# Suction-side pool cleaner

**Who and why**
- Owners of small family pools want the floor cleaned while the filter pump runs. They won't pay for a robot or put electrics in the water.
- We sell it under our own brand in garden and DIY chains. A contract maker builds it.

**What it must do**
- Run on suction alone, from a pump that moves 4 m³/h.
- Clean a flat floor of 8 × 4 m in 3 hours, without settling into one track or winding up the hose.
- Sink unaided and stay on the floor, handle up, to 3 m depth.
- Leave no marks on a vinyl liner.
- Let the owner see whether it is working or blocked.
- Let the owner clear blockages and change worn floor parts without tools.

**Limits**
- Size ready for use: 760 long, 600 high, 450 mm wide at most.
- Mass without hose: 2.3 kg at most.
- Suction inside: up to 0.3 bar below the pool's pressure.
- A 15 mm ball that has got past the inlet must reach the hose.
- Being hauled up by the hose: 150 N along the hose's line.
- Chlorinated water and full sun, season after season.

**Must fit**
- The push-on cuff of a 32 mm sectional pool hose. We supply 10 m of hose.

**Business**
- 30,000 a year.
- Works cost: €25 at most, without hose.
- The maker has machining, sheet-metal, moulding and assembly shops, with regular suppliers of castings, profiles, rubber, foam, springs, gears, bearings and standard parts.

**Design reasoning**

## What 4 m³/h has to pay for

The flow is 1.1 litres a second. It must carry dirt, move the cleaner, steer it and hold it down. The load cases are:

- 0.3 bar of suction on every passage
- 150 N along the hose
- the jolts of whatever drives it
- grit in every bearing the stream reaches

## Moving without wheels

| Choice | Option | At the brief's limits | Result |
|---|---|---|---|
| Drive | Wheels from a water turbine | About 9 N on the floor × 0.4 friction = 3.6 N of grip, enough; needs its own reduction, axles and wheels in grit | Loses on cost |
| | One tube, shut in beats | The whole flow stops at each beat | Loses |
| | Two tubes, shut in turn by a rocking wedge | One moving piece; one tube is always open | Chosen |
| Lean of the tubes | 60° | 630 mm high | Too high |
| | 30° | 789 mm long | Too long |
| | 45° | 686 long, 526 high | Chosen |
| Steering | Free swivel | The hose's set leads it round one loop | Loses |
| | Swivel always driven | At 4 m/min and 0.53 rpm it circles at 1.2 m radius | Loses |
| | Swivel driven, then free | A turn, then a straight run | Chosen |

Each time the wedge (the hammer) shuts a tube, the moving water column jolts the cleaner toward its hose. The column's momentum is density × length × flow: 1,000 × 0.39 × 0.0011 = 0.43 N·s. The bore cancels out, so length is what counts, and the tubes are 390 mm long. The bore follows from dirt: 27 mm, with water at 1.9 m/s.

The hammer has no pin or spring. Its 7.4 mm radius nose rocks in a 7.5 mm socket at the tip of a V, and the V's walls are both seats and stops. At 0.3 bar a shut seat carries about 45 N (0.03 N/mm² × 1,500 mm²). I expect 4 to 8 beats a second, to be tested.

## A foot that sizes the dirt

A soft disc, 400 mm across, turns freely on the foot and stands 8 mm off the floor on six runners. The foot's pad has notches 9.5 mm high. A round lump that slides in along the floor is therefore well under what the pipe passes. Two side windows, 34 × 17 mm, take in floating dirt.

Behind them, a ball of about 18 mm passes the hammer on either seat. About 16 mm stays clear round the turbine's tips, and the hose spigot's narrowest bore is 23 mm.

## Turning the hose, then letting it go

Both tubes join before the turbine, so its flow never stops. A guide wall sends the water past one side of an open eight-paddle rotor. I estimate 600 rpm and 0.003 N·m.

Five stages of 11 to 41 teeth give 719:1. The last gear has 8 teeth of a 24-tooth wheel and drives a 38-tooth crown round the outlet. The hose swivel turns 8/38 of a turn, 76°, in 24 s. It is then free for 48 s, about 3 m of straight run in which the hose unwinds.

| Torque at the swivel | N·m |
|---|---|
| Needed to turn the cleaner (estimate) | 0.25 |
| Slip clutch gives (estimate) | 0.45 |
| Turbine could give: 0.003 × 1,139, at 87% for each of six meshes | 1.5 |

The clutch is needed because the turbine could otherwise load the crown at over three times the slip torque if the hose is caught.

The gears sit outside the turbine housing, in the still water of a clear flooded ball. The rotor's shaft runs in two plain PTFE bushes. The segment's leading tooth is pointed and sprung, so it finds a gap wherever the crown has stopped.

## Keeping the suction in and the hose on

The turbine housing is cemented, so the ball carries no suction. Taking the housing's flat far side as a clamped 69 mm square, 2.5 mm thick, 0.3 bar gives 0.31 × 0.03 × 69²/2.5² = 7 MPa.

A 150 N pull runs from the spigot's shoulder through a PTFE washer to the nut, the threaded neck, the ball, the housing, the junction and the tubes.

- Spigot shoulder: 150 N on a 3.9 mm lever round a 33 mm root, 3 mm thick, gives 4 MPa in bending.
- Nut's thread: nearly two turns, 0.75 mm deep, give 150/(2 × π × 50 × 0.75) = 0.6 MPa.
- Neck's flange behind the ball's 2.5 mm lip: 150/(π × 53.6 × 2.5) = 0.4 MPa in shear.
- Ball's four screw posts: 38 N on a 22 mm lever, over a section modulus of 115 mm³, gives 7 MPa in bending.
- Ball on the housing: four hollow dowels of 22 mm² give 1.7 MPa in shear.
- Tube sockets in the junction: 75 N on π × 30 × 14 mm gives 0.06 MPa.

## Weight low, buoyancy high

A 0.21 kg steel bar lies in the heel, and a foam float lies in the handle, over 300 mm above the floor. The shells flood, and a vent lets the air out of the handle's top. I estimate a flooded weight of 2.6 N, plus about 6 N of suction on the disc.

## Materials and tools

At 30,000 a year a one-minute moulding cycle takes 500 press hours, so moulds suit nearly everything.

| Pieces | Material | Process and what it asks |
|---|---|---|
| Body shells, valve chamber, junction, turbine housing | ASA | Injection moulded; stands sun, takes solvent cement; 2.5 mm walls, drafted |
| Disc, foot pad, hammer, bumper ring | TPU | Injection moulded; soft on liner and seats |
| Tubes | PVC | Extruded and sawn; no long mould cores |
| Ball halves, neck, turbine window | PC | Injection moulded, clear |
| Rotor, gears, clutch ring | Acetal | Injection moulded; runs without grease |
| Inlet plate, spigot, nut | PP | Injection moulded; the nut's shallow thread strips off its core |
| Float | Closed-cell foam | Moulded |
| Ballast | Stainless steel 316 | Flat bar, sawn, tumbled, passivated |

Cost decides three things: sawn tubes, one gear mould that serves three places in the train, and a single screw size, 3.5 × 13, for all 13 screws.

Bought parts are the PTFE washers and bushes, an EPDM O-ring, and the shaft, pins and screws in 316. There are no cables, and the only hose is the 10 m you supply.

## Building it and opening it again

1. Cement the valve chamber's halves together, and the tubes into them.
2. Build the head (turbine, gears, ball and swivel) on its own and run it. Then cement it to the tubes.
3. Close the shells round the tubes, float and ballast with nine screws, all from one side.
4. Put in the hammer, clip in the inlet plate, and stretch on the disc and pad.

The owner pulls off the pad and disc by hand; the disc stretches about 7% over the foot's lip. The inlet plate and hammer then come out. At the head, a clear window comes off with a quarter turn and leaves a 35.7 mm opening to the rotor.

## Against the brief

- **4 m³/h drive:** to be tested; speed and beat are estimates.
- **8 × 4 m in 3 hours, no fixed track or wound hose:** to be tested. One pass takes 32/(0.4 × 4) = 20 minutes, which leaves room for a random path.
- **Sinks and stays down to 3 m:** to be tested. The shells flood, but the float feels the full pressure.
- **Liner:** to be tested. In water only TPU touches the floor, and head-on the hose's cuff meets a wall first. When the cleaner leans along a wall, its hard ball would reach about 2 mm past the line from disc to cuff. A loose TPU ring, 86 mm across, between ball and nut keeps the ball about 3.7 mm off. Lifted into air, the cleaner tips onto its hard lower loop. That is the price of the forward head, but by then it lies beside the pool, not on the liner.
- **Visible working:** the rotor shows through the window and the gears through the ball; whether their turning can be made out from the pool's edge, at 3 m depth, is to be tested.
- **No tools:** met for disc and pad, for blockages at the hammer and for soft ones at the turbine. Missed for a hard lump at the turbine, until the side windows are lower, and for grit in the gears, which needs a screwdriver. The ball's far half steadies the outer ends of the gear pins, so a door there that opens by hand has to be worked out together with a new hold for the pins, before release.
- **Size:** met, 686 × 526 × about 401 mm against 760 × 600 × 450 mm.
- **Mass:** to be weighed; I estimate 2.0 kg.
- **0.3 bar:** met for the steady load, at 7 MPa in the turbine housing's flat wall, where ASA yields at about 40 MPa; the hammer's pressure peaks are to be tested.
- **15 mm ball:** met on both seats; the tightest gap, round the turbine's tips, is about 16 mm. A hard 17 mm lump can enter a side window and stop at the rotor, and the clean-out leaves only about 7 mm beside the rotor to get it out. The windows have to come down from 17 mm high to under 16 mm.
- **150 N:** met from the spigot to the tubes, at about 7 MPa in PC (yield about 60) and 4 MPa in PP (about 30); the cuff's grip on the spigot is to be tested.
- **Chlorine and sun:** to be tested, above all on the acetal gears, which strong chlorine attacks.
- **32 mm cuff:** met; the spigot is 32 mm at its tip, on a slight taper.
- **30,000 a year:** the processes suit it, but 27 injection mouldings at 500 press hours each make 13,500 hours a year; the maker has to confirm the capacity.
- **€25:** not costed; quotes for pieces, moulds and assembly must settle it before release. The single-piece drive, shared gear, sawn tubes and common screw serve it.

Two weak spots remain. The clutch has only 0.2 N·m between turning the cleaner and slipping. It also can't protect the gears from grit jammed in the train itself. Both stay open: the ring's preload has to be set from the measured turning torque, and the last wheels' teeth worked out for a jam, at 0.003 × 719 × 0.87⁵ = 1.1 N·m or more, with a slip nearer the rotor if they don't hold.

The model doesn't yet have the lower side windows, or the access to the gears that opens by hand.

design.py (build123d, millimetres) builds the pieces and their assembly, and ends with product, the parts list, where each made piece names the folder of its shop programs. Its other words: bodies: what moves as one, the first standing still; joins: how the copies of a body hold; joints: a tree, each at 0 in the pose drawn; stops: copies that meet at the end of a range; couples: gears, screws, belts and cables; followers: pushed along until they touch; order: each copy with the way it comes from, and how far; show: about six seconds of the product at work; pushed: stays until it is moved on; limbs: a latch, tab or flap that bends as part of its piece; yearly: how many are made in a year; spec: the ratings, loads, sizes and flows of such a product. Part 1 of 2:

FILE: design.py
"""Suction-side pool cleaner: twin tubes, a hammer valve, and a turbine in a clear ball that turns the hose swivel."""

import functools
import math

from build123d import *


# Frames. BODY: x (u) up the tubes, y (v) toward the handle, z across to the far side.
LEAN, AXIS_Z, HEAD_U = 45, 41, 548
UP_TUBE = Vector(-math.cos(math.radians(LEAN)), 0, math.sin(math.radians(LEAN)))
BODY = Plane((0, 0, AXIS_Z), x_dir=UP_TUBE, z_dir=(0, 1, 0)).location
FLOOR = Plane(BODY.inverse())  # the floor, as the body's pieces see it
HEAD = BODY * Pos(HEAD_U, 0, 0)  # on the rotor's axis
OUTLET = HEAD * Plane.YZ.location  # the same origin, z toward the hose

WALL, DRAFT, LEAST_DRAFT = 2.5, 1, 0.6
PLAY = 0.2  # between moulded pieces
REACH = 200  # of cuts that go right through

# Disc
DISC_R, DISC_Z, DISC_T, TOOTH_R, TOOTH_W, ROOT_R = 200, 8, 4, 182, 6, 152
FINS, FIN_H, FIN_TIP, FIN_T, FIN_PHASE = 36, 28, 5, 3, 8
RAMP_R, HUB_R, HUB_Z, HUB_RIM = 87, 62, 19.5, 4
HOLE_GROUPS, HOLE_PHASE, HOLE_D, HOLE_STEP = 6, 7.5, 5, 15
HOLE_ROWS = [(94, 3), (117, 3), (139, 1)]  # radius, holes
RUNNER, RUNNER_T, RUNNER_NOSE = [(82, 30), (114, 39), (149, 0)], 2.5, 25  # a ploughshare under each group of holes; between two lies a funnel of 27 x 8
DISC_PLAY = 0.5  # in the foot's groove

# Foot. At 4 m3/h over half of the water comes along the floor, and the rest through the side windows; the suction holds the disc down with 6 N
FLANGE_R, FLANGE_Z, FLANGE_TOP = 55, 21.5, 25
LAND_W, LAND_H = 23, 0.5  # raised on the flange's rear
FOOT_R, LIP_R, LIP_Z = 49, 53, (11.5, 14)  # the disc's bearing, and the lip over which disc and pad stretch
PAD_R, PAD_BORE_R, PAD_T, PAD_HOOK_R, PAD_RING_R = 56, 40, 2, 51, 43
TREADS, TREAD_W = 8, 6  # leave notches of 25 x 9.5
PAD_Z, PAD_TOP = LIP_Z[0] - PAD_T, LIP_Z[1] + PAD_T

# Valve chamber: a V whose tip holds the hammer's nose
PIVOT_U, SEAT_ANGLE, VEE_R, VEE_CORNER, VEE_W, VEE_EDGE = 90, 21.5, 10, 6, 26.5, 3
NOSE_SOCKET = 2.5  # straight walls under the pivot
REAR_CORNER, REAR_ANGLE, REAR_EDGE = (14.5, 40.5), 20.5, 9.5
REAR = Plane((*REAR_CORNER, 0), x_dir=Vector(0, -1, 0).rotate(Axis.Z, REAR_ANGLE), z_dir=Vector(1, 0, 0).rotate(Axis.Z, REAR_ANGLE))
PEGS, PEG_D, PEG_H, PEG_BOSS_D = [(102, 0), (50, 39.5)], 3, 3, (16, 7)  # set the two halves to each other
LAP_T, LAP_H = 1.1, 1.5  # of stepped seams
PORT_X, PORT_Z, PORT_CORNERS = (-9, 25), (27.5, 44.5), (10, 5)  # side windows
PANEL_R, PANEL_U, PANEL_CORNER, PANEL_H, PANEL_RIM, PANEL_RIB_H = 5.5, 31, 3, 1.4, 1.6, 0.9
GROOVES, GROOVE_W, GROOVE_PITCH = 14, 2.3, 4.3
CATCH_AT, CATCH_D = (-1, 23.5), 4  # a hole in each side wall, for the inlet plate's pips

# Hammer and inlet plate: with the hammer on a seat, a ball of 18 passes
SWING, HAMMER_L, HAMMER_W, HAMMER_WALL, HAMMER_PLAY, HAMMER_DROP, HAMMER_NECK = 20, 78, 23.4, 3.5, 0.1, 0.8, 58
PLATE_U, PLATE_V, PLATE_W, INLET_SIZE, INLET_CORNER = 2, 32.4, 23.8, (52, 34), 6
TOE_R, TOE_Z, CHEEK_V, LEDGE_V = 45.8, 19, (-30, 28), 31.5
ARM_V, ARM_T, ARM_GAP, BARB = 9, 2.2, 2, 0.8  # the pips' spring arms, strained 1.3 % on the way in

# Tubes and junction
TUBE_D, TUBE_WALL, TUBE_V, TUBE_U, TUBE_L = 30, 1.5, 22, 102, 390
SOCKET_L, JUNCTION_SOCKET_L, SOCKET_D = 16, 14, 30.2  # for solvent cement
PLENUM_R, JUNCTION_FLANGE_R, JUNCTION_END = 18.2, 20.7, -38
TUBE_END = TUBE_U + TUBE_L - HEAD_U

SKIN_DRAFT = 3
# u, v of the lower edge, the crease, the shoulder and the upper edge, half width, height under the bevel
SPINE = [(10, -30, -22, 25, 35, 24, 19), (26, -46, -38, 32, 42, 24, 19), (42, -62, -52, 36, 48, 24, 18), (56, -68, -56, 38, 51, 24, 16),
         (72, -66, -49, 39, 52, 24, 15), (95, -59, -35, 39, 52, 24, 15), (125, -46, -21, 38, 50, 24, 15), (155, -32, -10, 38, 47, 24.5, 15),
         (190, -17, 0, 37, 46, 25, 15), (225, -6, 7, 36, 45, 25, 15), (260, 1, 12, 36, 44, 25, 16), (295, 3, 14, 36, 44, 25, 16),
         (322, 1, 14, 36, 44, 25, 16.5), (350, -6, 13, 36, 44, 25, 16.5), (385, -7, 11, 36, 45, 25.5, 15.5), (420, -10, 5, 35, 46, 26.5, 16),
         (460, -20, -3, 33, 49, 29, 18), (495, -33, -11, 31, 52, 31.5, 19), (532, -43, -16, 30, 55, 33.5, 19)]
# u v at the opening, u v at the outline, half width, place of the crest between them, fullness
HANDLE = [(345, 32, 238, 32, 14, 0.5, 0.85), (325, 44, 253, 44, 14, 0.5, 0.85), (310, 55, 264, 57, 13.5, 0.5, 0.8), (302, 67, 276, 75, 13, 0.5, 0.7),
          (302, 75, 279, 89, 13, 0.5, 0.62), (305, 80, 279, 101, 13, 0.5, 0.58), (311, 85, 291, 106, 13, 0.5, 0.58), (327, 92, 320, 112, 13, 0.5, 0.58),
          (357, 96, 357, 116, 13.5, 0.5, 0.58), (385, 94, 392, 116, 15.5, 0.5, 0.58), (406, 88, 430, 113, 20, 0.48, 0.56), (418, 80, 475, 107, 24, 0.45, 0.54),
          (423, 75, 515, 98, 25.5, 0.42, 0.52), (425, 72, 534, 87, 25.5, 0.39, 0.5), (427, 68, 520, 76, 25, 0.43, 0.53), (429, 62, 506, 65, 24, 0.5, 0.56),
          (430, 54, 507, 55, 21.5, 0.5, 0.6), (427, 44, 515, 44, 17.5, 0.5, 0.65), (418, 32, 520, 32, 14, 0.5, 0.7)]
# u v at the opening, u v at the outline, half width, reach of the rounding at each, fullness
LOOP = [(225, 14, 66, -46, 18.5, 8, 9, 0.8), (200, -8, 84, -58, 18.5, 8, 9, 0.8), (173, -25, 104, -62, 18.5, 8, 8, 0.8), (158, -41, 119, -69, 18.5, 8, 8, 0.8),
        (155, -53, 125, -85, 19, 9, 10, 0.75), (158, -62, 125, -108, 22, 10, 14, 0.72), (166, -70, 139, -122, 22.5, 11, 14, 0.72), (180, -75, 172, -124, 22.5, 11, 13, 0.72),
        (205, -77, 210, -117, 21.5, 11, 12, 0.72), (235, -73, 248, -102, 18, 10, 10, 0.72), (268, -63, 282, -84, 16, 8, 8, 0.74), (305, -48, 320, -63, 17.5, 7, 7, 0.8),
        (330, -33, 355, -46, 19, 7, 7, 0.85), (343, -17, 395, -30, 19, 7, 9, 0.85), (344, -5, 430, -21, 19.5, 7, 12, 0.85), (358, 12, 448, -23, 20, 7, 12, 0.85),
        (410, 16, 464, -31, 21, 7, 10, 0.85), (455, 14, 478, -44, 23, 7, 11, 0.8), (480, 12, 490, -51, 25, 7, 16, 0.75), (505, 12, 508, -53, 26.5, 7, 22, 0.72),
        (538, 12, 538, -55, 28, 7, 28, 0.7)]
SHELL_START, NOTCH_PLAY, CUP_U, CUP_R = 19, 0.3, 512, 105  # the cup's rim is an arc round the ball
SHELL_SCREWS = [(112, -50), (130, 0), (190, 0), (146, -74), (250, -85), (289, 62), (470, 76), (385, 0), (462, 0)]  # from the far side
BOSS_D, PILOT_D, SHELL_CLEAR_D, HEAD_HOLE_D, HEAD_SEAT = 7, 2.8, 4.3, 7.4, 4
DOWEL_H, DATUM_SCREW, SOCKET_SLOT = 1.4, SHELL_SCREWS[5], (8.4, 7.4)  # each boss seats in its mate: one socket is round, the others are slots
CRADLES = [(119.2, -40, 42), (165, -16, 42), (290, 9, 40), (410, -12, 42), (476.5, -39, 44)]  # u, from v, to v
RIB_T, RIB_Z, TUBE_PLAY = 1.3, 2, 0.1
VENT_AT, VENT_SIZE = (512, 98), (4, 10, 2.4)  # lets the air out of the horn
# Trim: flooded, the cleaner weighs 2.6 N, along a line through the pad, 51 ahead of its centre
BALLAST_AT, BALLAST_SIZE, BALLAST_RIBS = (70, -46.5), (58, 15, 30), (-20, 0, 20)  # in the heel
FLOAT_U, FLOAT_V, FLOAT_PLAY = (335, 502), 46, 0.7

# Ball, in the head's frame. It floods, and stands in still water: the suction stays inside the cemented turbine housing
BALL_X, BALL_R, BALL_V = 6, 50, 62
EYE_R, EYE_Z, EYE_RIM, EYE_T = 25, 47, 1.2, 2.2  # round side boss with a raised rim
EYE_FLOOR = EYE_Z - EYE_RIM - EYE_T
BALL_RIBS, BALL_RIB_H = (42, 80, 116), 2.5
LAP_X = (-18, 33)
BALL_VENT_AT, BALL_VENT_SIZE = (31, 48), (10, 3, 2.4)  # from the ball's middle: air out at the top of the seam, water out at its bottom
COLLAR_X, COLLAR_R, COLLAR_T = -43.4, 21.4, 2.1  # round the junction's flange
THROAT_R, THROAT_END, THROAT_GROOVE = 29.5, 56.5, (51, 54)
BALL_SCREWS, BALL_POST_D, BALL_SEAT, BALL_SLOT = [(7, -38.5), (7, 38.5)], 11, 4, 0.6  # each half sits on two dowels of the housing, one in a slot

# Turbine: at 4 m3/h about 600 rpm and 0.003 N m, which is 1.5 N m at the swivel. All round the rotor's tips 16 stay clear
CASE_R, CASE_W, CASE_EDGE = 37, 14.5, 5
CASE_BOSS_D, DOWEL_D, CLEAR_D = 8, 6, 3.8  # for the ball's screws
CASE_SPIGOT_L, BOND = 8, 0.15  # cemented into the junction
GUIDE, GUIDE_T = [(-35.5, 8), (-35.5, -13), (-12, -36.5)], 1.8  # leads the water past one side of the rotor; the swivel turns the way that tightens the nut
NOZZLE_R, NOZZLE_BORE, NOZZLE_END, THRUST_R, THRUST_X = 15.7, 11.8, 41.6, 17, 31  # outlet and shoulder, on which the crown gear turns
ROTOR_R, ROTOR_W, ROTOR_HUB_R, PADDLES, PADDLE_T = 16, 9, 3.6, 8, 1.6
PIN_D, PIN_BORE, PIN_SEAT, PIN_END_PLAY, POST_D, SOCKET_POST_D, END_PLAY = 3, 3.15, 3.35, 0.8, 5.6, 6.2, 0.2
PRESS, PRESS_LAND, BORE_LAND = 0.05, 2.9, 6.5  # interference of the shaft, pins and bushes; beyond their straight lands the holes are drafted
SHAFT_D = 2.9  # runs free in the 3 mm bushes, whose bores close as they are pressed in
SHAFT_L, FLAT_L, FLAT_DEPTH, GEAR_PIN_L, GEAR_PIN_Z = 30, 3.5, 0.5, 28, 13.3
BUSH_D, BUSH_L, BUSH_FLANGE_D, BUSH_FLANGE_T, BUSH_PLAY, BUSH_BOSS_D = 4.5, 5, 7.5, 0.75, 0.06, 8.5
DRIVE_Z = SHAFT_L - ROTOR_W - FLAT_L  # underside of the rotor's pinion
BUSH_Z = (5, DRIVE_Z - END_PLAY - BUSH_FLANGE_T)  # the ends of the bushes' boss

# Clean-out: a tube from the housing's side to the ball's eye, shut by a clear cap that comes off with a quarter turn
RING_R, RING_TIP_R, RING_Z = 25, 21.9, 41.5
O_RING_D, O_RING_CORD, SQUEEZE, GLAND_L = 35, 2, 0.3, 2.7
PLUG_R, GLAND_R = (O_RING_D + SQUEEZE) / 2, (O_RING_D - SQUEEZE) / 2 + O_RING_CORD
CAP_R, CAP_Z, CAP_LUG_R, CAP_LUG_W, CAP_BAR_T = 20, 36.8, 22.2, 10, 3

# Steering gears: 5 x 11:41, then 8 teeth of a 24-tooth wheel on a 38-tooth crown. The swivel turns 76 degrees in 24 s, then is free for 48 s,
# a straight run of 3 m, while the hose unwinds.
MODULE, PINION, WHEEL, SHIFT, WHEEL_TIP, DEDENDUM, ROOT_FLARE, BACKLASH, PRESSURE_ANGLE = 0.8, 11, 41, 0.35, 1.15, 1.4, 0.2, 0.2, 20
CROWN_MODULE, SEGMENT_WHEEL, SEGMENT_TEETH, CROWN_TEETH, CROWN_FACE, CROWN_BACKLASH = 1, 24, 8, 38, (18.3, 20.6), 0.5
FACE, LEVEL, HUB_H = 3, 3.9, 3.5
CENTRES = MODULE * (PINION + WHEEL) / 2 - 0.1  # the play of the bores opens it again, to a contact ratio of 1.4
SEGMENT_AT = Vector(26, 0)  # from the rotor's axis
FIRST_AT = Vector(CENTRES, 0).rotate(Axis.Z, 132)
FOURTH_AT = SEGMENT_AT + Vector(CENTRES, 0).rotate(Axis.Z, 150)
THIRD_AT = FOURTH_AT + Vector(CENTRES, 0).rotate(Axis.Z, 264)
SECOND_AT = FIRST_AT + CENTRES * (THIRD_AT - FIRST_AT).normalized().rotate(Axis.Z, -math.degrees(math.acos((THIRD_AT - FIRST_AT).length / 2 / CENTRES)))
GEAR_AT = [FIRST_AT, SECOND_AT, THIRD_AT, FOURTH_AT, SEGMENT_AT]
CROWN_R, CROWN_PITCH_X, CROWN_OUTER_R = CROWN_MODULE * CROWN_TEETH / 2, SEGMENT_AT.X + CROWN_MODULE * SEGMENT_WHEEL / 2, 20.8
CROWN_TIP, CROWN_ROOT, CROWN_RIDGE = CROWN_PITCH_X - 1.15 * CROWN_MODULE, CROWN_PITCH_X + 1.25 * CROWN_MODULE, 0.25  # its teeth end in a ridge
SEGMENT_Z, SEGMENT_H, SEGMENT_RIM = CROWN_R - 1.5, 4.3, 2.2
PAWL_FRONT, PAWL_BACK, PAWL_LAND = 0.9, 0.7, 0.4  # the leading tooth is pointed, and finds a gap wherever the crown stands
FINGER_SPAN, FINGER_T, FINGER_GAP = 50, (2.6, 4.6), 0.4  # its short spring finger gives on a ridge, yet sets the loaded crown for the next tooth
FINGER_ROOT, FINGER_CORNER = (Vector(CROWN_MODULE * (SEGMENT_WHEEL / 2 - DEDENDUM) - depth, 0).rotate(Axis.Z, FINGER_SPAN) for depth in (FINGER_T[1] / 2, FINGER_T[1]))
WHEEL_Z = [SEGMENT_Z + SEGMENT_H + k * LEVEL for k in (-1, 0, 2, 1, 0)]  # undersides of the five wheels
GEAR_H, TRANSFER_H = HUB_H + LEVEL + FACE, 2 * LEVEL + FACE
GEAR_Z = [WHEEL_Z[0], WHEEL_Z[1], *(z + FACE - GEAR_H for z in WHEEL_Z[2:4]), SEGMENT_Z]  # the gears' lower ends
GEAR_TOP = [z + h for z, h in zip(GEAR_Z, (GEAR_H, TRANSFER_H, GEAR_H, GEAR_H, SEGMENT_H + FACE + HUB_H))]

# Slip clutch: gives at about 0.45 N m with 1.1 % strain in the ring; turning the cleaner on the floor takes 0.25
CLUTCH_X, CLUTCH_H, CLUTCH_R, CLUTCH_T, SKIRT_R = 41.8, 9, 17.6, 1.6, 18.5
DETENTS, NOSES, NOSE_R, DETENT_DEPTH, PRELOAD = 12, 2, 1.5, 0.55, 0.25
SPLINES, SPLINE_W, LUG_W, POINT_L = 12, 3.4, 3.7, 2.6  # splines and lugs are pointed, so that the spigot drops in at any angle

# Hose swivel
NECK_END, NECK_FLANGE_R, NECK_KEY_R, NECK_KEY_W = 73.5, 26.8, 26, 5
THREAD_D, THREAD_PITCH, THREAD_TURNS, THREAD_DEPTH = 50, 4, 2, 0.95  # moulded like a bottle's: the nut strips off its core
THREAD_X, THREAD_START, THREAD_LAND, THREAD_FLANK = 63.5, 90, 1, 32
SPIGOT_D, SPIGOT_BORE, SPIGOT_END = 32, 26.4, 123  # takes the push-on cuff of a 32 mm sectional pool hose
TAIL_START, TAIL_R, TAIL_BORE, JOURNAL_R, SHOULDER_X, SHOULDER_R, SHOULDER_T = 35, 13.4, 11.5, 15.2, 74.5, 23, 3
SEAL_D, SEAL_BORE, SEAL_T = 30, 23, 1.5  # the suction draws the spigot's tail onto this washer
WASHER_D, WASHER_BORE, WASHER_T, SWIVEL_GAP = 46, 35, 1, 0.4  # takes the hose's pull
NUT_LIP = SHOULDER_X + SHOULDER_T + SWIVEL_GAP + WASHER_T
NUT_R, NUT_END, NUT_BORE, NUT_RIBS, NUT_RIB_D, NUT_ANGLE = 28, 82.3, 17.7, 6, 3, -20
STOP_RIB_R, STOP_RIB_END = 17.3, 88
BUMPER_R, BUMPER_BORE, BUMPER_T = 43, 27.2, 2.5  # with the disc's rim it keeps the ball off a wall

BASE = (Align.CENTER, Align.CENTER, Align.MIN)
TOP = (Align.CENTER, Align.CENTER, Align.MAX)
RIGHT = (Align.MIN, Align.CENTER)
LEFT = (Align.MAX, Align.CENTER)


def tan(angle):
    return math.tan(math.radians(angle))


def lean(height, angle=LEAST_DRAFT):
    """How far a drafted wall leans over its height."""
    return abs(height) * tan(angle)


def turned(points):
    """The solid of revolution about z of a (radius, z) outline."""
    with BuildPart() as part:
        with BuildSketch(Plane.XZ):
            Polygon(*points, align=None)
        revolve(axis=Axis.Z)
    return part.part


def post(d, z0, z1, angle=LEAST_DRAFT):
    """A round post, d across at z0, that widens toward z1."""
    return turned([(0, z0), (d / 2, z0), (d / 2 + lean(z1 - z0, angle), z1), (0, z1)])


def slab(x0, x1, height=50):
    """All that lies between x0 and x1 above z = 0, drafted toward +z."""
    with BuildPart() as part:
        with BuildSketch(Plane.XZ):
            Polygon((x0, 0), (x1, 0), (x1 - lean(height), height), (x0 + lean(height), height), align=None)
        extrude(amount=REACH, both=True)
    return part.part


def wedge(radius, angle, length):
    """A V that opens toward -x from a round tip about the origin."""
    touch = Vector(0, radius).rotate(Axis.Z, -angle)
    wide = touch.Y + (length + touch.X) * tan(angle)
    with BuildSketch() as sketch:
        with BuildLine():
            Polyline(touch, (-length, wide), (-length, -wide), (touch.X, -touch.Y))
            ThreePointArc((touch.X, -touch.Y), (radius, 0), touch)
        make_face()
    return sketch.sketch


def blunt_wedge(radius, length, corner):
    """The valve chamber's V, with a flat tip between round corners."""
    tip = radius * tan(45 - SEAT_ANGLE / 2)
    wide = tip + (length + radius) * tan(SEAT_ANGLE)
    with BuildSketch() as sketch:
        Polygon((radius, tip), (-length, wide), (-length, -wide), (radius, -tip), align=None)
        fillet(sketch.vertices().group_by(Axis.X)[-1], corner)
    return sketch.sketch


def sector(radius, start, end):
    """A slice of a circle, between two angles."""
    with BuildSketch() as sketch:
        with BuildLine():
            arc = CenterArc((0, 0), radius, start, end - start)
            Polyline(arc @ 1, (0, 0), arc @ 0)
        make_face()
    return sketch.sketch


# ---------------------------------------------------------------- Foot


def fin_outline():
    """Root on the disc, upper and lower corner of the tip, heel on the tooth."""
    root, tip = DISC_Z + DISC_T - 1, DISC_Z + FIN_H
    return [(ROOT_R - 3, root), (DISC_R - 1, tip), (DISC_R + 1, tip - FIN_TIP), (TOOTH_R - 1, root)]


def make_disc():
    """Stands off the floor on its runners, which lead dirt into the funnels between them."""
    bore, under, collar = FOOT_R + DISC_PLAY, PAD_TOP + DISC_PLAY, FLANGE_Z - DISC_PLAY
    with BuildPart() as fin:
        with BuildSketch(Plane.XZ) as side:
            Polygon(*fin_outline(), align=None)
            fillet(side.vertices().sort_by(Axis.Y)[-2:], 2.2)
        extrude(amount=FIN_T, both=True)
        with BuildSketch(Plane.YZ), Locations((0, DISC_Z)):
            Trapezoid(FIN_T, FIN_H, 90 - DRAFT, align=(Align.CENTER, Align.MIN))
        extrude(amount=2 * DISC_R, mode=Mode.INTERSECT)
    with BuildPart() as nose:  # lifts the runner over drain covers and folds in the liner
        with BuildSketch(Plane.XZ):
            start = RUNNER[-1][0] - RUNNER_T / 2
            Polygon((start, 0.5), (start + RUNNER_NOSE, DISC_Z + 1), (start - 1, DISC_Z + 1), align=None)
        extrude(amount=RUNNER_T, both=True)
        with BuildSketch(Plane.YZ):
            Trapezoid(RUNNER_T, DISC_Z + 1, 90 + DRAFT, align=(Align.CENTER, Align.MIN))
        extrude(amount=DISC_R, mode=Mode.INTERSECT)
    with BuildPart() as runner:
        with BuildSketch(Plane.XY.offset(DISC_Z + 1)):
            with BuildLine():
                FilletPolyline(*RUNNER, *[(x, -y) for x, y in RUNNER[-2::-1]], radius=2 * RUNNER_T)
                offset(amount=RUNNER_T / 2 + lean(DISC_Z, DRAFT))
            make_face()
        extrude(amount=DISC_Z + 1, dir=(0, 0, -1), taper=DRAFT)
        add(nose.part)
    tooth = [Vector(TOOTH_R, -TOOTH_W / 2), Vector(TOOTH_R, TOOTH_W / 2), Vector(ROOT_R, 0).rotate(Axis.Z, 180 / FINS)]
    with BuildPart() as disc:
        with BuildSketch(Plane.XY.offset(DISC_Z)):
            Polygon(*[p.rotate(Axis.Z, FIN_PHASE + k * 360 / FINS) for k in range(FINS) for p in tooth], align=None)
            Circle(RAMP_R, mode=Mode.SUBTRACT)
            with Locations(*[Rot(0, 0, HOLE_PHASE + k * 360 / HOLE_GROUPS) for k in range(HOLE_GROUPS)]):
                for radius, count in HOLE_ROWS:
                    with PolarLocations(radius, count, -HOLE_STEP * (count - 1) / 2, HOLE_STEP * count):
                        Circle(HOLE_D / 2, mode=Mode.SUBTRACT)
        extrude(amount=DISC_T)
        add(turned([(bore + 0.6, under), (HUB_R - 3, under), (RAMP_R - 2, DISC_Z), (RAMP_R, DISC_Z), (RAMP_R, DISC_Z + DISC_T), (HUB_R + 0.5, HUB_Z - 1), (HUB_R, HUB_Z),
                    (bore + HUB_RIM, HUB_Z), (bore + HUB_RIM - 0.3, collar), (bore + 0.1, collar), (bore, under + 0.6)]))
        with PolarLocations(0, FINS, FIN_PHASE):
            add(fin.part)
        with PolarLocations(0, HOLE_GROUPS, HOLE_PHASE):
            add(runner.part)
    return disc.part


def make_foot_pad():
    """The wearing sole. It stretches over the foot's lip any way round, and its inner ring stands under the inlet plate's toe."""
    (low, high), ring = LIP_Z, FOOT_R - WALL - PLAY
    with BuildPart() as pad:
        add(turned([(PAD_BORE_R, PAD_Z), (PAD_R, PAD_Z), (PAD_R - 0.1, PAD_TOP), (PAD_HOOK_R + 1, PAD_TOP), (PAD_HOOK_R, PAD_TOP - 1), (PAD_HOOK_R, high + 0.2), (LIP_R, high),
                    (LIP_R, low), (ring, low), (ring - 0.5, TOE_Z), (PAD_RING_R + 0.3, TOE_Z), (PAD_RING_R, low), (PAD_BORE_R, low)]))
        with BuildSketch(Plane.XY.offset(PAD_Z)):
            with PolarLocations((PAD_R + PAD_BORE_R) / 2, TREADS, 180 / TREADS):
                SlotOverall(PAD_R - PAD_BORE_R - 0.4, TREAD_W)
        extrude(amount=-PAD_Z, taper=2 * DRAFT)
        fillet(pad.edges().group_by(Axis.Z)[0], 1)
    return pad.part


def extrude_across(sketch, half=REACH):
    """A sketch made solid to both sides of z = 0."""
    with BuildPart() as part:
        extrude(sketch, amount=half, both=True)
    return part.part


def seats(radius):
    """The inside of the V. Straight walls run on from the round socket, so that the hammer's nose can't slip sideways out of it."""
    wall = lambda depth: radius / math.cos(math.radians(SEAT_ANGLE)) + depth * tan(SEAT_ANGLE)
    side = [(0, radius), (-NOSE_SOCKET, radius), (-NOSE_SOCKET, wall(NOSE_SOCKET)), (-REACH, wall(REACH))]
    with BuildSketch() as sketch:
        with BuildLine():
            Polyline(*side, *[(u, -v) for u, v in reversed(side)])
            ThreePointArc((0, -radius), (radius, 0), (0, radius))
        make_face()
    return sketch.sketch


@functools.cache
def vee(inset):
    """Half the valve chamber's V with its round rear wall, above z = 0; with inset, its inside."""
    side = VEE_W - inset + 0.1
    with BuildSketch() as rear:
        Polygon((inset, 0), (inset + lean(side), -side), (REACH, -side), (REACH, side), (inset + lean(side), side), align=None)
        fillet(rear.vertices().group_by(Axis.X)[1], REAR_EDGE - inset)
    with BuildPart() as part:
        extrude(Pos(PIVOT_U, 0) * (seats(VEE_R - inset) if inset else blunt_wedge(VEE_R, REACH, VEE_CORNER)), amount=VEE_W - inset)
        draft(part.faces().sort_by(Axis.Z)[1:-1], Plane.XY, LEAST_DRAFT)
        if not inset:
            fillet(part.edges().group_by(Axis.Z)[-1].sort_by(Axis.X)[1:], VEE_EDGE)
        split(bisect_by=FLOOR.offset(FLANGE_Z + 1 - inset))
        extrude(REAR.offset(-REACH) * rear.sketch, amount=2 * REACH, mode=Mode.INTERSECT)
    return part.part


@functools.cache
def passages(grown=0):
    """The ways from the two seats to the tubes, with the tubes' sockets."""
    bore, start, end = TUBE_D / 2 - TUBE_WALL + grown, REAR_CORNER[0] + 3, TUBE_U + SOCKET_L
    with BuildPart() as ways:
        with Locations(Plane.YZ), GridLocations(2 * TUBE_V, 0, 2, 1):
            add(turned([(0, start), (bore - 0.5, start), (bore, TUBE_U - 0.3), (SOCKET_D / 2, TUBE_U), (SOCKET_D / 2, end - 0.8), (SOCKET_D / 2 + 0.8, end), (0, end)]))
    return ways.part


def flange():
    """The foot, standing on the floor: flange, the disc's bearing and the lip."""
    (low, high), bore, edge = LIP_Z, FOOT_R - WALL, FLANGE_R + 1
    with BuildPart() as foot:
        add(turned([(0, FLANGE_Z), (bore, FLANGE_Z), (bore + 0.2, low), (LIP_R - 1, low), (LIP_R, low + 1), (LIP_R, high), (FOOT_R, high + 0.4), (FOOT_R, FLANGE_Z - 0.1),
                    (FLANGE_R, FLANGE_Z + 0.4), (FLANGE_R, FLANGE_TOP + 0.1), (0, FLANGE_TOP + 0.1)]))
        fillet(foot.edges().sort_by(Axis.Z)[-1], 2)
        with BuildSketch(Plane.YZ):  # the top falls away from the seam
            Polygon((0, 0), (edge, 0), (edge, FLANGE_TOP - lean(edge)), (0, FLANGE_TOP), align=None)
        extrude(amount=edge, both=True, mode=Mode.INTERSECT)
    with BuildPart() as land:
        with BuildSketch(Plane.YZ):
            top = FLANGE_TOP + LAND_H
            Polygon((0, FLANGE_Z + 1), (LAND_W / 2, FLANGE_Z + 1), (LAND_W / 2, top - lean(LAND_W / 2)), (0, top), align=None)
        extrude(amount=edge)
        Cylinder(FLANGE_R - 1, REACH, mode=Mode.INTERSECT)
    return [foot.part, land.part]


@functools.cache
def chamber_half():
    """What both halves of the valve chamber share, above z = 0."""
    with BuildSketch() as panel:
        with Locations((PIVOT_U, 0)):
            add(blunt_wedge(PANEL_R, PIVOT_U - PANEL_U, PANEL_CORNER))
        fillet(panel.vertices().group_by(Axis.X)[0], PANEL_CORNER)
    with BuildSketch() as field:
        offset(panel.sketch, -PANEL_RIM)
    with BuildSketch() as grooves:
        add(field.sketch)
        with Locations((PANEL_U + PANEL_RIM + 1 + GROOVE_W / 2 + GROOVE_PITCH * (GROOVES - 1) / 2, 0)), GridLocations(GROOVE_PITCH, 0, GROOVES, 1):
            Rectangle(GROOVE_W, REACH, mode=Mode.INTERSECT)
    with BuildSketch() as port:
        with Locations((PORT_X[0], PORT_Z[0])):
            Rectangle(PORT_X[1] - PORT_X[0], PORT_Z[1] - PORT_Z[0], align=Align.MIN)
        for x, radius in zip(PORT_X, PORT_CORNERS):
            fillet(port.vertices().filter_by_position(Axis.X, x - 0.1, x + 0.1).sort_by(Axis.Y)[-1], radius)
    with BuildPart() as room:
        add(vee(WALL))
        with BuildSketch(), Locations((PLATE_U + WALL + lean(VEE_W), LEDGE_V)):  # a ledge that stops the inlet plate
            Rectangle(RIB_T, 2 * WALL, align=Align.MIN)
        extrude(amount=VEE_W, taper=-LEAST_DRAFT, mode=Mode.SUBTRACT)
    outer, socket, start, end = TUBE_D / 2 - TUBE_WALL + WALL, SOCKET_D / 2 + WALL, REAR_CORNER[0] + 7, TUBE_U + SOCKET_L
    with BuildPart() as chamber:
        with Locations(Plane.YZ), GridLocations(2 * TUBE_V, 0, 2, 1):
            add(turned([(0, start), (outer - 0.5, start), (outer, TUBE_U - 4), (socket, TUBE_U - 1), (socket, end - 0.8), (socket - 0.8, end), (0, end)]))
        split(bisect_by=Plane.XY)
        add(vee(0))
        with Locations(FLOOR):
            add(flange())
        for at, d in zip(PEGS, PEG_BOSS_D):
            with Locations(at):
                add(post(d, PEG_H + 2, 0, DRAFT))
        extrude(Plane.XY.offset(VEE_W) * panel.sketch, amount=PANEL_H)
        extrude(Plane.XY.offset(VEE_W + PANEL_RIB_H) * field.sketch, amount=PANEL_H, mode=Mode.SUBTRACT)
        extrude(Plane.XY.offset(VEE_W) * grooves.sketch, amount=PANEL_H, mode=Mode.SUBTRACT)
        add([room.part, passages()], mode=Mode.SUBTRACT)
        extrude(FLOOR.location * Plane.XZ.offset(-REAR_EDGE).location * port.sketch, amount=FLANGE_R, dir=(0, 0, 1), mode=Mode.SUBTRACT)
        with Locations((*CATCH_AT, VEE_W)):
            Cylinder(CATCH_D / 2, 2 * WALL + 1, mode=Mode.SUBTRACT)
    return chamber.part


@functools.cache
def chamber_lap(play):
    """The inner half of the seam, above z = 0: a dry step that carries the hammer's blows and keeps the cement off its seats."""
    grown, floor, end = LAP_T + play, FLANGE_TOP + 1.5 - play, TUBE_U - 2 + play
    seam = lambda half: half.faces().filter_by(Plane.XY).group_by(Axis.Z)[0]
    with BuildPart() as inner:
        add([vee(WALL - grown), passages(grown)])
        split(bisect_by=Plane.XY)
    with BuildPart() as step:
        with BuildSketch():
            add(seam(inner.part))
            Polygon(knee(-REACH, floor), knee(end, floor), (end, REACH), align=None, mode=Mode.INTERSECT)
            if not play:
                add(Sketch(seam(chamber_half())), mode=Mode.INTERSECT)
        extrude(amount=LAP_H + play)
    return step.part


def make_near_chamber_half():
    with BuildPart() as half:
        add(chamber_half())
        with Locations(*PEGS):
            add(turned([(0, 0), (PEG_D / 2, 0), (PEG_D / 2, 0.5 - PEG_H), (PEG_D / 2 - 0.5, -PEG_H), (0, -PEG_H)]))
        mirror(about=Plane.XY, mode=Mode.REPLACE)
        add(chamber_lap(0))
    return half.part


def make_far_chamber_half():
    with BuildPart() as half:
        add(chamber_half())
        add(chamber_lap(PLAY / 2), mode=Mode.SUBTRACT)
        with Locations(*PEGS):
            Cylinder((PEG_D + PLAY) / 2, PEG_H + PLAY, align=BASE, mode=Mode.SUBTRACT)
    return half.part


def make_hammer():
    """A wedge that rocks on its round nose from seat to seat."""
    nose, angle = VEE_R - WALL - HAMMER_PLAY, SEAT_ANGLE - SWING / 2
    with BuildSketch() as side:
        add(wedge(nose, angle, 2 * HAMMER_L))
        add(sector(HAMMER_L, 180 - HAMMER_NECK, 180 + HAMMER_NECK), mode=Mode.INTERSECT)
        Circle(nose)
        fillet(side.vertices().group_by(Axis.X)[0], 1.5)
    with BuildPart() as hammer:
        extrude(side.sketch, amount=HAMMER_W, both=True, taper=LEAST_DRAFT)
        with BuildSketch(Plane.XY.offset(1.5)) as pocket:
            add(wedge(nose - HAMMER_WALL - 0.4, angle, 2 * HAMMER_L))
            Circle(HAMMER_L - HAMMER_WALL, mode=Mode.INTERSECT)
            fillet(pocket.vertices().group_by(Axis.X)[0], 1.5)
        hollow = extrude(amount=HAMMER_W, taper=-LEAST_DRAFT, mode=Mode.SUBTRACT)
        mirror(hollow, Plane.XY, mode=Mode.SUBTRACT)
    return hammer.part


def on_floor(x, z):
    """A place over the floor, as (u, v)."""
    point = FLOOR.from_local_coords((x, 0, z))
    return point.X, point.Y


def knee(u, z):
    """Where a face of the inlet plate comes down to the height z."""
    return u, (z - AXIS_Z) / UP_TUBE.Z - u


def arm_outline():
    """A spring arm of the inlet plate: it deepens from its root to its pip."""
    (u, v), r = CATCH_AT, CATCH_D / 2 + 0.3
    return [(PLATE_U + WALL, ARM_V), (PLATE_U + WALL, v + r), (u - r, v + r), (u - r, v - r), (PLATE_U, ARM_V)]


def make_inlet_plate():
    """Aims the stream at the hammer, and the arcs of its cheeks keep the hammer in. It clips in, and pulls out by hand once the pad is off."""
    top, face, outer = FLANGE_Z - 0.05, PLATE_U + WALL, PLATE_W - ARM_T
    with BuildPart() as side:
        with BuildSketch(Plane.YZ.offset(face)):
            with Locations((CHEEK_V[0], INLET_SIZE[1] / 2)):
                Rectangle(CHEEK_V[1] - CHEEK_V[0], outer - ARM_GAP - INLET_SIZE[1] / 2, align=Align.MIN)
        extrude(amount=PIVOT_U / 4, taper=LEAST_DRAFT)
        with Locations((PIVOT_U, 0)):
            Cylinder(HAMMER_L + HAMMER_DROP, REACH, mode=Mode.SUBTRACT)
    with BuildPart() as arm:
        with BuildSketch():
            Polygon(*arm_outline(), align=None)
        extrude(amount=VEE_W)
        with BuildSketch(Plane.XZ):  # drafted both ways from the pip's axis
            u, reach = CATCH_AT[0], 3 * WALL
            Polygon((u, outer), (u + reach, outer + lean(reach)), (u + reach, PLATE_W - lean(reach)), (u, PLATE_W), (u - reach, PLATE_W - lean(reach)), (u - reach, outer + lean(reach)), align=None)
        extrude(amount=REACH, both=True, mode=Mode.INTERSECT)
        with Locations((*CATCH_AT, PLATE_W - 0.2)):
            pip = VEE_W - WALL + BARB - PLATE_W + 0.2
            Cone(CATCH_D / 2 + 0.15, CATCH_D / 2 + 0.15 - lean(pip, 30), pip, align=BASE)
    with BuildPart() as plate:
        with BuildSketch():
            Polygon((PLATE_U, PLATE_V), knee(PLATE_U, TOE_Z), on_floor(-FLANGE_R, TOE_Z), on_floor(-FLANGE_R, top), knee(face, top), (face, PLATE_V), align=None)
        extrude(amount=PLATE_W, both=True)
        with Locations(FLOOR):
            Cylinder(TOE_R, REACH, mode=Mode.INTERSECT)
        with BuildSketch(Plane.YZ) as outline:  # fits the chamber's round rear corners
            with Locations((PLATE_V, 0)):
                Rectangle(REACH, 2 * PLATE_W, align=LEFT)
            fillet(outline.vertices().group_by(Axis.X)[-1], REAR_EDGE - WALL - 1)
            RectangleRounded(*INLET_SIZE, INLET_CORNER, mode=Mode.SUBTRACT)
            with Locations((ARM_V, 0)), GridLocations(0, 2 * PLATE_W, 1, 2):
                Rectangle(arm_outline()[1][1] + ARM_GAP - ARM_V, 2 * (ARM_T + ARM_GAP), align=RIGHT, mode=Mode.SUBTRACT)
        extrude(amount=PIVOT_U, both=True, mode=Mode.INTERSECT)
        add([side.part, arm.part])
        mirror([side.part, arm.part], Plane.XY)
    return plate.part


# ---------------------------------------------------------------- Tubes


def make_tube():
    with BuildPart() as tube:
        with BuildSketch():
            Circle(TUBE_D / 2)
            Circle(TUBE_D / 2 - TUBE_WALL, mode=Mode.SUBTRACT)
        extrude(amount=TUBE_L)
    return tube.part


def oval(radius):
    """An outline round both tubes."""
    with BuildSketch() as sketch:
        SlotCenterToCenter(2 * TUBE_V, 2 * radius)
    return sketch.sketch


def make_junction():
    """Joins the two tubes into one stream."""
    mouth, socket = TUBE_END - JUNCTION_SOCKET_L, SOCKET_D / 2 + WALL
    with BuildPart() as junction:
        extrude(Plane.XY.offset(JUNCTION_END) * oval(PLENUM_R), amount=TUBE_END - JUNCTION_END, taper=LEAST_DRAFT)
        extrude(Plane.XY.offset(JUNCTION_END) * oval(JUNCTION_FLANGE_R), amount=-WALL)
        extrude(Plane.XY.offset(JUNCTION_END) * oval(PLENUM_R - WALL), amount=TUBE_END + WALL - JUNCTION_END, taper=LEAST_DRAFT, mode=Mode.SUBTRACT)
        with GridLocations(2 * TUBE_V, 0, 2, 1):
            add(post(2 * socket - 0.2, mouth, TUBE_END, DRAFT))
            add(post(SOCKET_D, TUBE_END, mouth), mode=Mode.SUBTRACT)
            Cylinder(TUBE_D / 2 - TUBE_WALL, REACH, mode=Mode.SUBTRACT)
        for end in (0, -1):  # lead-ins for the tubes and the housing's spigot
            chamfer([edge for face in junction.faces().group_by(Axis.Z)[end] for wire in face.inner_wires() for edge in wire.edges()], 0.7)
    return junction.part


# ---------------------------------------------------------------- Body


def fair(rows):
    """Three rows for each given one, on smooth curves through them."""
    spans = [max(abs(q - p) for p, q in zip(a, b)) ** 0.75 for a, b in zip(rows, rows[1:])]
    rates = [[(q - p) / h for p, q in zip(a, b)] for a, b, h in zip(rows, rows[1:], spans)]
    slopes = [rates[0], *([(p * k + q * h) / (h + k) for p, q in zip(a, b)] for a, b, h, k in zip(rates, rates[1:], spans, spans[1:])), rates[-1]]
    return [[(1 + 2 * t) * (1 - t) ** 2 * a + t * (1 - t) ** 2 * h * p + t * t * (3 - 2 * t) * b + t * t * (t - 1) * h * q
             for a, b, p, q in zip(rows[k], rows[k + 1], slopes[k], slopes[k + 1])] for k, h in enumerate(spans) for t in (0, 1 / 3, 2 / 3)] + [rows[-1]]


def arch(a, b, path):
    """A section that stands on the line a to b. path: (distance from a, height); a third number makes the point a corner, rounded off that fully."""
    points = [(a + (b - a).normalized() * p[0] + Vector(0, 0, p[1]), p[2:]) for p in path]
    edges = []
    for (p, rounded), (q, full), (r, _) in zip(points, points[1:] + points[:1], points[2:] + points[:2]):
        if full:
            edges.append(Edge.make_bezier(p, p + (q - p) * full[0], r + (q - r) * full[0], r))
        elif not rounded:
            edges.append(Edge.make_line(p, q))
    return Wire(edges)


def band(rows, ends, path, wall):
    """A loft between two outlines, above z = 0; with wall, the room inside it, which runs on past z = 0."""
    rows = fair(rows)
    lines, sections = [[Vector(*p) for p in ends(*row)] for row in rows], []
    for k, (a, b) in enumerate(lines):
        before, after = lines[max(k - 1, 0)], lines[min(k + 1, len(lines) - 1)]
        slant = [1 / max(abs((q - p).normalized().cross((b - a).normalized()).Z), 0.3) for p, q in zip(before, after)]
        foot, under = (wall * slant[0], (b - a).length - wall * slant[1]), -1 - wall / 2
        side = lambda end, z: foot[end] + (1 - 2 * end) * z * slant[end] * tan(SKIN_DRAFT)
        sections.append(arch(a, b, [(side(0, under), under), *path(side, (b - a).length, *rows[k]), (side(1, under), under)]))
    return Solid.make_loft(sections).split(Plane.XY.offset(-wall / 3))


@functools.cache
def spine(wall=0):
    """Flat sides over the tubes, bevelled below and round at the shoulder."""
    def path(side, length, u, low, crease, shoulder, high, width, height):
        (s0, z0), (s1, z1) = (side(0, height), height - 0.6 * wall), (crease - low + 0.3 * wall, width - wall)
        return [(s0, z0, 0.9), ((s0 + s1) / 2, (z0 + z1) / 2), (s1, z1, 0.8), (s1 + 4, z1), (shoulder - low - 0.4 * wall, z1), (side(1, z1), z1, 0.78)]
    return band(SPINE, lambda u, low, crease, shoulder, high, *_: ((u, low), (u, high)), path, wall)


@functools.cache
def handle(wall=0):
    """Rear post, grip, bulb with its horn, and front post."""
    def path(side, length, ua, va, ub, vb, width, crest, full):
        z = width - wall
        return [(side(0, z), z, full), (crest * length, z), (side(1, z), z, full)]
    return band(HANDLE, lambda *row: (row[:2], row[2:4]), path, wall)


@functools.cache
def loop(wall=0):
    """The lower loop with its bulge, and the chin under the ball."""
    def path(side, length, ua, va, ub, vb, width, inner, outer, full):
        z = width - wall
        return [(side(0, z), z, full), (inner + 0.3 * wall, z), (length - outer - 0.3 * wall, z), (side(1, z), z, full)]
    return band(LOOP, lambda *row: (row[:2], row[2:4]), path, wall)


@functools.cache
def skin():
    """One half of the body as a solid, above z = 0."""
    with BuildPart() as body:
        add([spine(), handle(), loop()])
        add(slab(SHELL_START, HEAD_U), mode=Mode.INTERSECT)
        with BuildSketch(Plane.XY.offset(-1)):  # the valve chamber stands out through a notch
            with Locations((PIVOT_U, 0)):
                add(blunt_wedge(VEE_R + NOTCH_PLAY, PIVOT_U, VEE_CORNER + NOTCH_PLAY))
        extrude(amount=2 * VEE_W, taper=-LEAST_DRAFT, mode=Mode.SUBTRACT)
        with BuildSketch(Plane.XY.offset(-1)):
            with Locations((CUP_U + CUP_R, 0)):
                Circle(CUP_R)
                with Locations((-CUP_R, 0)):
                    Rectangle(REACH, 2 * SPINE[-1][4] + 10, align=RIGHT, mode=Mode.INTERSECT)
        extrude(amount=BALL_R, taper=-DRAFT, mode=Mode.SUBTRACT)
    return body.part


def rib(length):
    """A drafted rib along y that hangs from a shell's side."""
    with BuildPart() as part:
        with BuildSketch(Plane.XY.offset(RIB_Z)):
            Rectangle(RIB_T, length)
        extrude(amount=BALL_R, taper=-LEAST_DRAFT)
    return part.part


@functools.cache
def bare_room():
    """The inside of one half, less its cradles and the ballast's ribs, and with the ways of the tubes."""
    length, height, width = BALLAST_SIZE
    with BuildPart() as bed:
        with Locations(*[(x, 0) for x in BALLAST_RIBS]):
            add(rib(height + 10))
        add(rib(length + 8), rotation=(0, 0, 90))
        with BuildSketch(Plane.XY.offset(width / 2 + PLAY)):
            Rectangle(length + 4 * PLAY, height + 2 * PLAY)
        extrude(amount=-width, taper=-LEAST_DRAFT, mode=Mode.SUBTRACT)
    with BuildPart() as room:
        add([spine(WALL), handle(WALL), loop(WALL)])
        for u, v0, v1 in CRADLES:
            with Locations((u, (v0 + v1) / 2)):
                add(rib(v1 - v0), mode=Mode.SUBTRACT)
        with Locations(BALLAST_AT):
            add(bed.part, mode=Mode.SUBTRACT)
        with Locations(Plane.YZ.offset(TUBE_U)), GridLocations(2 * TUBE_V, 0, 2, 1):
            Cylinder(TUBE_D / 2 + TUBE_PLAY, TUBE_L, align=BASE)
        with Locations(Plane.YZ.offset(TUBE_U) * Pos(-TUBE_V, 0)):  # the heel's ribs give way to the valve chamber
            Cylinder(TUBE_D / 2 - TUBE_WALL + WALL + PLAY, BALLAST_SIZE[0] + 2, align=TOP)
        with BuildSketch(Plane.XY.offset(-1)):
            with Locations(VENT_AT):
                Rectangle(*VENT_SIZE[:2])
        extrude(amount=1 + VENT_SIZE[2] / 2, taper=SKIN_DRAFT)
    return room.part


def dowel(d):
    """The tip of a screw boss, which stands through the parting."""
    return turned([(PILOT_D / 2, 0), (PILOT_D / 2 + 0.4, -DOWEL_H), (d / 2 - 0.4, -DOWEL_H), (d / 2, 0.4 - DOWEL_H), (d / 2, 0)])


def screw_well(hole, seat, depth, start):
    """Room for a screw's head from seat outward, and its hole from start."""
    return turned([(0, start), (hole / 2, start), (hole / 2, seat), (HEAD_HOLE_D / 2, seat), (HEAD_HOLE_D / 2 + lean(depth), seat + depth), (0, seat + depth)])


@functools.cache
def shell_room(far):
    """The inside of the far or the near shell, round its screw bosses; both lie above z = 0."""
    with BuildPart() as boss:
        if far:
            add(post(HEAD_HOLE_D + 4, -5, 40))
        else:
            add(post(BOSS_D, -5, 40))
            add(post(PILOT_D - 2 * lean(40), 40, -5), mode=Mode.SUBTRACT)
    with BuildPart() as room:
        add(bare_room())
        with Locations(*SHELL_SCREWS):
            add(boss.part, mode=Mode.SUBTRACT)
        if far:
            with BuildSketch():
                with Locations(DATUM_SCREW):
                    Circle((BOSS_D + PLAY) / 2)
                with Locations(*[at for at in SHELL_SCREWS if at != DATUM_SCREW]):
                    SlotOverall(*SOCKET_SLOT)
            extrude(amount=DOWEL_H, both=True)
    return room.part


@functools.cache
def far_skin():
    with BuildPart() as body:
        add(skin())
        with Locations(*SHELL_SCREWS):
            add(screw_well(SHELL_CLEAR_D, HEAD_SEAT, 40, -40), mode=Mode.SUBTRACT)
    return body.part


def make_far_shell():
    """Takes the screws' heads."""
    with BuildPart() as shell:
        add(far_skin())
        add(shell_room(True), mode=Mode.SUBTRACT)
    return shell.part


def make_near_shell():
    with BuildPart() as shell:
        add(skin())
        add(shell_room(False), mode=Mode.SUBTRACT)
        with Locations(*SHELL_SCREWS):
            add(dowel(BOSS_D))
        mirror(about=Plane.XY, mode=Mode.REPLACE)
    return shell.part


def make_float():
    """Fills the bulb and the grip, and keeps the handle uppermost."""
    with BuildPart() as foam:
        with BuildSketch():
            with Locations((FLOAT_U[0], FLOAT_V)):
                Rectangle(FLOAT_U[1] - FLOAT_U[0], REACH / 2, align=Align.MIN)
        extrude(amount=30, taper=2 * DRAFT)
        add(handle(WALL + FLOAT_PLAY), mode=Mode.INTERSECT)
        with Locations(max(SHELL_SCREWS, key=lambda p: p[1])):
            add(post(HEAD_HOLE_D + 5, -1, 40, 2 * DRAFT), mode=Mode.SUBTRACT)
        mirror(about=Plane.XY)
    return foam.part


def make_ballast():
    """A length of flat bar that keeps the foot down."""
    with BuildPart() as bar:
        Box(*BALLAST_SIZE)
    return bar.part


# ---------------------------------------------------------------- Turbine and gears


def gear_outline(module, teeth, shift=0, backlash=0, tip=1, flare=0, cut=None):
    """Involute teeth, the first on +x; flare widens their roots; cut: only so many of them."""
    pitch, alpha = module * teeth / 2, math.radians(PRESSURE_ANGLE)
    base, root, top = pitch * math.cos(alpha), pitch + module * (shift - DEDENDUM), pitch + module * (shift + tip)
    involute = lambda a: math.tan(a) - a
    half = (module * (math.pi / 2 + 2 * shift * math.tan(alpha)) - backlash) / (2 * pitch) + involute(alpha)
    start, count = max(base, root), cut or teeth

    def flank(r, k, side):
        angle = 2 * math.pi * k / teeth + side * (half + (flare / r if r < start else -involute(math.acos(min(base / r, 1)))))
        return r * math.cos(angle), r * math.sin(angle)

    with BuildSketch() as outline:
        with BuildLine():
            for k in range(count):
                for side in (-1, 1):
                    ThreePointArc(*(flank(r, k, side) for r in (start, (start + top) / 2, top)))
                    if root < start:
                        Line(flank(root, k, side), flank(start, k, side))
                Line(flank(top, k, -1), flank(top, k, 1))
                after = k + 1 if k + 1 < count else teeth
                ThreePointArc(flank(root, k, 1), Vector(root, 0).rotate(Axis.Z, 180 * (k + after) / teeth), flank(root, after, -1))
        make_face()
    return outline.sketch


@functools.cache
def pinion_outline():
    return gear_outline(MODULE, PINION, SHIFT)


@functools.cache
def wheel_outline():
    return gear_outline(MODULE, WHEEL, -SHIFT, BACKLASH, WHEEL_TIP, ROOT_FLARE)


def gear_angles():
    """How the rotor and the five gears stand, so that each pinion's teeth lie in the gaps of the next wheel."""
    angles = [2 * 360 / SEGMENT_WHEEL]
    for pinion, wheel in reversed(list(zip([Vector(), *GEAR_AT], GEAR_AT))):
        line = math.degrees(math.atan2(wheel.Y - pinion.Y, wheel.X - pinion.X))
        angles.insert(0, (line + (WHEEL * (line + 180 - angles[0]) - 180) / PINION) % (360 / PINION))
    return angles


def shaft_section(d):
    """A round, d across, with the shaft's flat."""
    with BuildSketch() as sketch:
        Circle(d / 2)
        with Locations((d / 2 - FLAT_DEPTH, 0)):
            Rectangle(d, d, align=RIGHT, mode=Mode.SUBTRACT)
    return sketch.sketch


def make_rotor():
    """An open paddle wheel, pressed on its shaft; the paddles reach over the inner bush, so that the water pushes them close to it."""
    hub, bore = BUSH_Z[0] - BUSH_FLANGE_T - END_PLAY, SHAFT_D - PRESS
    with BuildPart() as paddle:
        with BuildSketch(Plane.XY.offset(hub)):
            Rectangle(ROTOR_R, PADDLE_T, align=RIGHT)
        extrude(amount=-ROTOR_W - hub, taper=LEAST_DRAFT)
        with BuildSketch(Plane.XY.offset(hub)), Locations((ROTOR_R, 0)):
            Rectangle(ROTOR_R - BUSH_BOSS_D / 2 - 1.5, PADDLE_T, align=LEFT)
        extrude(amount=ROTOR_W - hub, taper=LEAST_DRAFT)
    with BuildPart() as rotor:
        add(post(2 * ROTOR_HUB_R, -ROTOR_W, hub))
        with PolarLocations(0, PADDLES):
            add(paddle.part)
        extrude(shaft_section(bore), amount=-ROTOR_W, mode=Mode.SUBTRACT)
        add(turned([(0, FLAT_L - ROTOR_W), (bore / 2, FLAT_L - ROTOR_W), (bore / 2, hub - 0.3), (bore / 2 + 0.3, hub), (0, hub)]), mode=Mode.SUBTRACT)
    return rotor.part


def make_pinion():
    """Pressed on the rotor's shaft, outside the housing."""
    with BuildPart() as pinion:
        extrude(pinion_outline(), amount=FLAT_L)
        extrude(shaft_section(SHAFT_D - PRESS), amount=FLAT_L, mode=Mode.SUBTRACT)
    return pinion.part


def make_reduction_gear():
    with BuildPart() as gear:
        add(post(POST_D, 0, HUB_H))
        extrude(Plane.XY.offset(HUB_H) * pinion_outline(), amount=LEVEL)
        extrude(Plane.XY.offset(HUB_H + LEVEL) * wheel_outline(), amount=FACE)
        Cylinder(PIN_BORE / 2, REACH, mode=Mode.SUBTRACT)
        add(post(PIN_BORE, GEAR_H - BORE_LAND, 0), mode=Mode.SUBTRACT)
    return gear.part


def make_transfer_gear():
    """Its long pinion carries the drive up to the top of the train."""
    with BuildPart() as gear:
        extrude(wheel_outline(), amount=FACE)
        extrude(pinion_outline(), amount=TRANSFER_H)
        Cylinder(PIN_BORE / 2, REACH, mode=Mode.SUBTRACT)
        add(post(PIN_BORE, BORE_LAND, TRANSFER_H), mode=Mode.SUBTRACT)
    return gear.part

def finger_window():
    """The opening in the segment gear's wheel over the spring finger and its tooth."""
    pitch, step = CROWN_MODULE * SEGMENT_WHEEL / 2, 360 / SEGMENT_WHEEL
    root = pitch - DEDENDUM * CROWN_MODULE
    with BuildSketch() as window:
        add(sector(root + FINGER_GAP, -0.6 * step, FINGER_SPAN))
        add(sector(pitch + CROWN_MODULE + FINGER_GAP, -0.6 * step, 0.5 * step))
        Circle(root - FINGER_T[1] - 1, mode=Mode.SUBTRACT)
    return window.sketch


def make_segment_gear():
    """Toothed over a third of its round: the swivel turns, then rests twice as long. The leading tooth, on +x, is sprung."""
    pitch, step = CROWN_MODULE * SEGMENT_WHEEL / 2, 360 / SEGMENT_WHEEL
    root, tip, top = pitch - DEDENDUM * CROWN_MODULE, pitch + CROWN_MODULE, SEGMENT_H + FACE
    polar = lambda r, angle: Vector(r, 0).rotate(Axis.Z, angle)
    with BuildPart() as gear:
        with BuildSketch():
            add(gear_outline(CROWN_MODULE, SEGMENT_WHEEL, cut=SEGMENT_TEETH - 1), rotation=(1 - SEGMENT_TEETH) * step)
            Circle(root - SEGMENT_RIM, mode=Mode.SUBTRACT)
            add(sector(root, FINGER_SPAN, FINGER_SPAN + step))
            Circle(root - FINGER_T[1], mode=Mode.SUBTRACT)
            add(sector(root + 0.1, -0.68 * step, FINGER_SPAN), mode=Mode.SUBTRACT)
        extrude(amount=SEGMENT_H)
        with BuildSketch():
            with BuildLine():
                heel, front = polar(root - FINGER_T[0], 0), (math.sqrt(root**2 - PAWL_FRONT**2), PAWL_FRONT)
                Polyline(heel, (root, -PAWL_BACK), (tip, PAWL_FRONT - PAWL_LAND), (tip, PAWL_FRONT), front)
                ThreePointArc(front, polar(root, FINGER_SPAN / 2), polar(root, FINGER_SPAN))
                Line(polar(root, FINGER_SPAN), polar(root - FINGER_T[1], FINGER_SPAN))
                ThreePointArc(polar(root - FINGER_T[1], FINGER_SPAN), polar(root - sum(FINGER_T) / 2, FINGER_SPAN / 2), heel)
            make_face()
        extrude(amount=SEGMENT_H - PLAY)
        with BuildSketch(Plane.XY.offset(SEGMENT_H)):
            add(wheel_outline())
            add(finger_window(), mode=Mode.SUBTRACT)
        extrude(amount=FACE)
        add([post(POST_D, 0, SEGMENT_H), post(POST_D, top + HUB_H, top)])
        Cylinder(PIN_BORE / 2, REACH, mode=Mode.SUBTRACT)
    return gear.part


def make_crown_gear():
    """Turns on the turbine's outlet; the notches in its skirt are the clutch's."""
    eaves, root, end = CROWN_TIP + CROWN_RIDGE, CROWN_ROOT, CLUTCH_X + CLUTCH_H - 2 * PLAY
    half = lambda x: (math.pi * CROWN_MODULE / 2 - CROWN_BACKLASH) / 2 + (x - CROWN_PITCH_X) * tan(PRESSURE_ANGLE)
    with BuildPart() as tooth:
        with BuildSketch(Plane.YZ.offset(CROWN_FACE[0])):
            Polygon((-half(eaves), eaves), (0, CROWN_TIP), (half(eaves), eaves), (half(root), root), (-half(root), root), align=None)
        extrude(amount=CROWN_FACE[1] - CROWN_FACE[0], dir=(1, 0, 0))
    with BuildPart() as crown:
        add(turned([(NOZZLE_R + PLAY, root), (CROWN_OUTER_R, root), (CROWN_OUTER_R - lean(end - root), end), (SKIRT_R + lean(CLUTCH_H), end), (SKIRT_R, CLUTCH_X), (NOZZLE_R + PLAY, CLUTCH_X)]))
        with PolarLocations(0, CROWN_TEETH, 90 + 180 / CROWN_TEETH):
            add(tooth.part)
        with PolarLocations(SKIRT_R + DETENT_DEPTH - NOSE_R, DETENTS):
            add(post(2 * NOSE_R, CLUTCH_X, end), mode=Mode.SUBTRACT)
    return crown.part


def make_clutch_ring():
    """A spring ring: two lugs drive the spigot, and two noses between them press into the crown gear's notches.

    It is drawn unsprung, its noses standing into the crown gear by the preload
    """
    nose, middle = NOSE_R - 0.05, CLUTCH_H / 2
    with BuildPart() as lug:
        with BuildSketch(Plane.YZ.offset(TAIL_R + 2 * PLAY)):
            flank = [(LUG_W / 2 - lean(middle), POINT_L - middle), (LUG_W / 2, 0), (LUG_W / 2 - lean(middle), middle - POINT_L)]
            Polygon((0, -middle), *flank, (0, middle), *[(-y, z) for y, z in reversed(flank)], align=None)
        extrude(amount=CLUTCH_R - CLUTCH_T / 2 - TAIL_R - 2 * PLAY, dir=(1, 0, 0))
    with BuildPart() as ring:
        with BuildSketch(Plane.XY.offset(middle)):
            Circle(CLUTCH_R)
            with PolarLocations(SKIRT_R + DETENT_DEPTH + PRELOAD - nose, NOSES):
                Circle(nose)
            Circle(CLUTCH_R - CLUTCH_T, mode=Mode.SUBTRACT)
        extrude(amount=middle, both=True, taper=LEAST_DRAFT)
        with Locations((0, 0, middle)), PolarLocations(0, NOSES, 180 / NOSES):
            add(lug.part)
    return ring.part


def case_outline(inset):
    with BuildSketch() as outline:
        Circle(CASE_R - inset)
        Rectangle(REACH / 2, 2 * (CASE_R - inset), align=LEFT)
    return outline.sketch


def tray(inset):
    """The outside of one half of the turbine housing, or with inset its inside."""
    with BuildPart() as part:
        extrude(case_outline(inset), amount=CASE_W - inset, taper=DRAFT)
        fillet(part.edges().group_by(Axis.Z)[-1].filter_by(lambda e: e.center().X > 10 - REACH / 2), CASE_EDGE - inset)
    return part.part
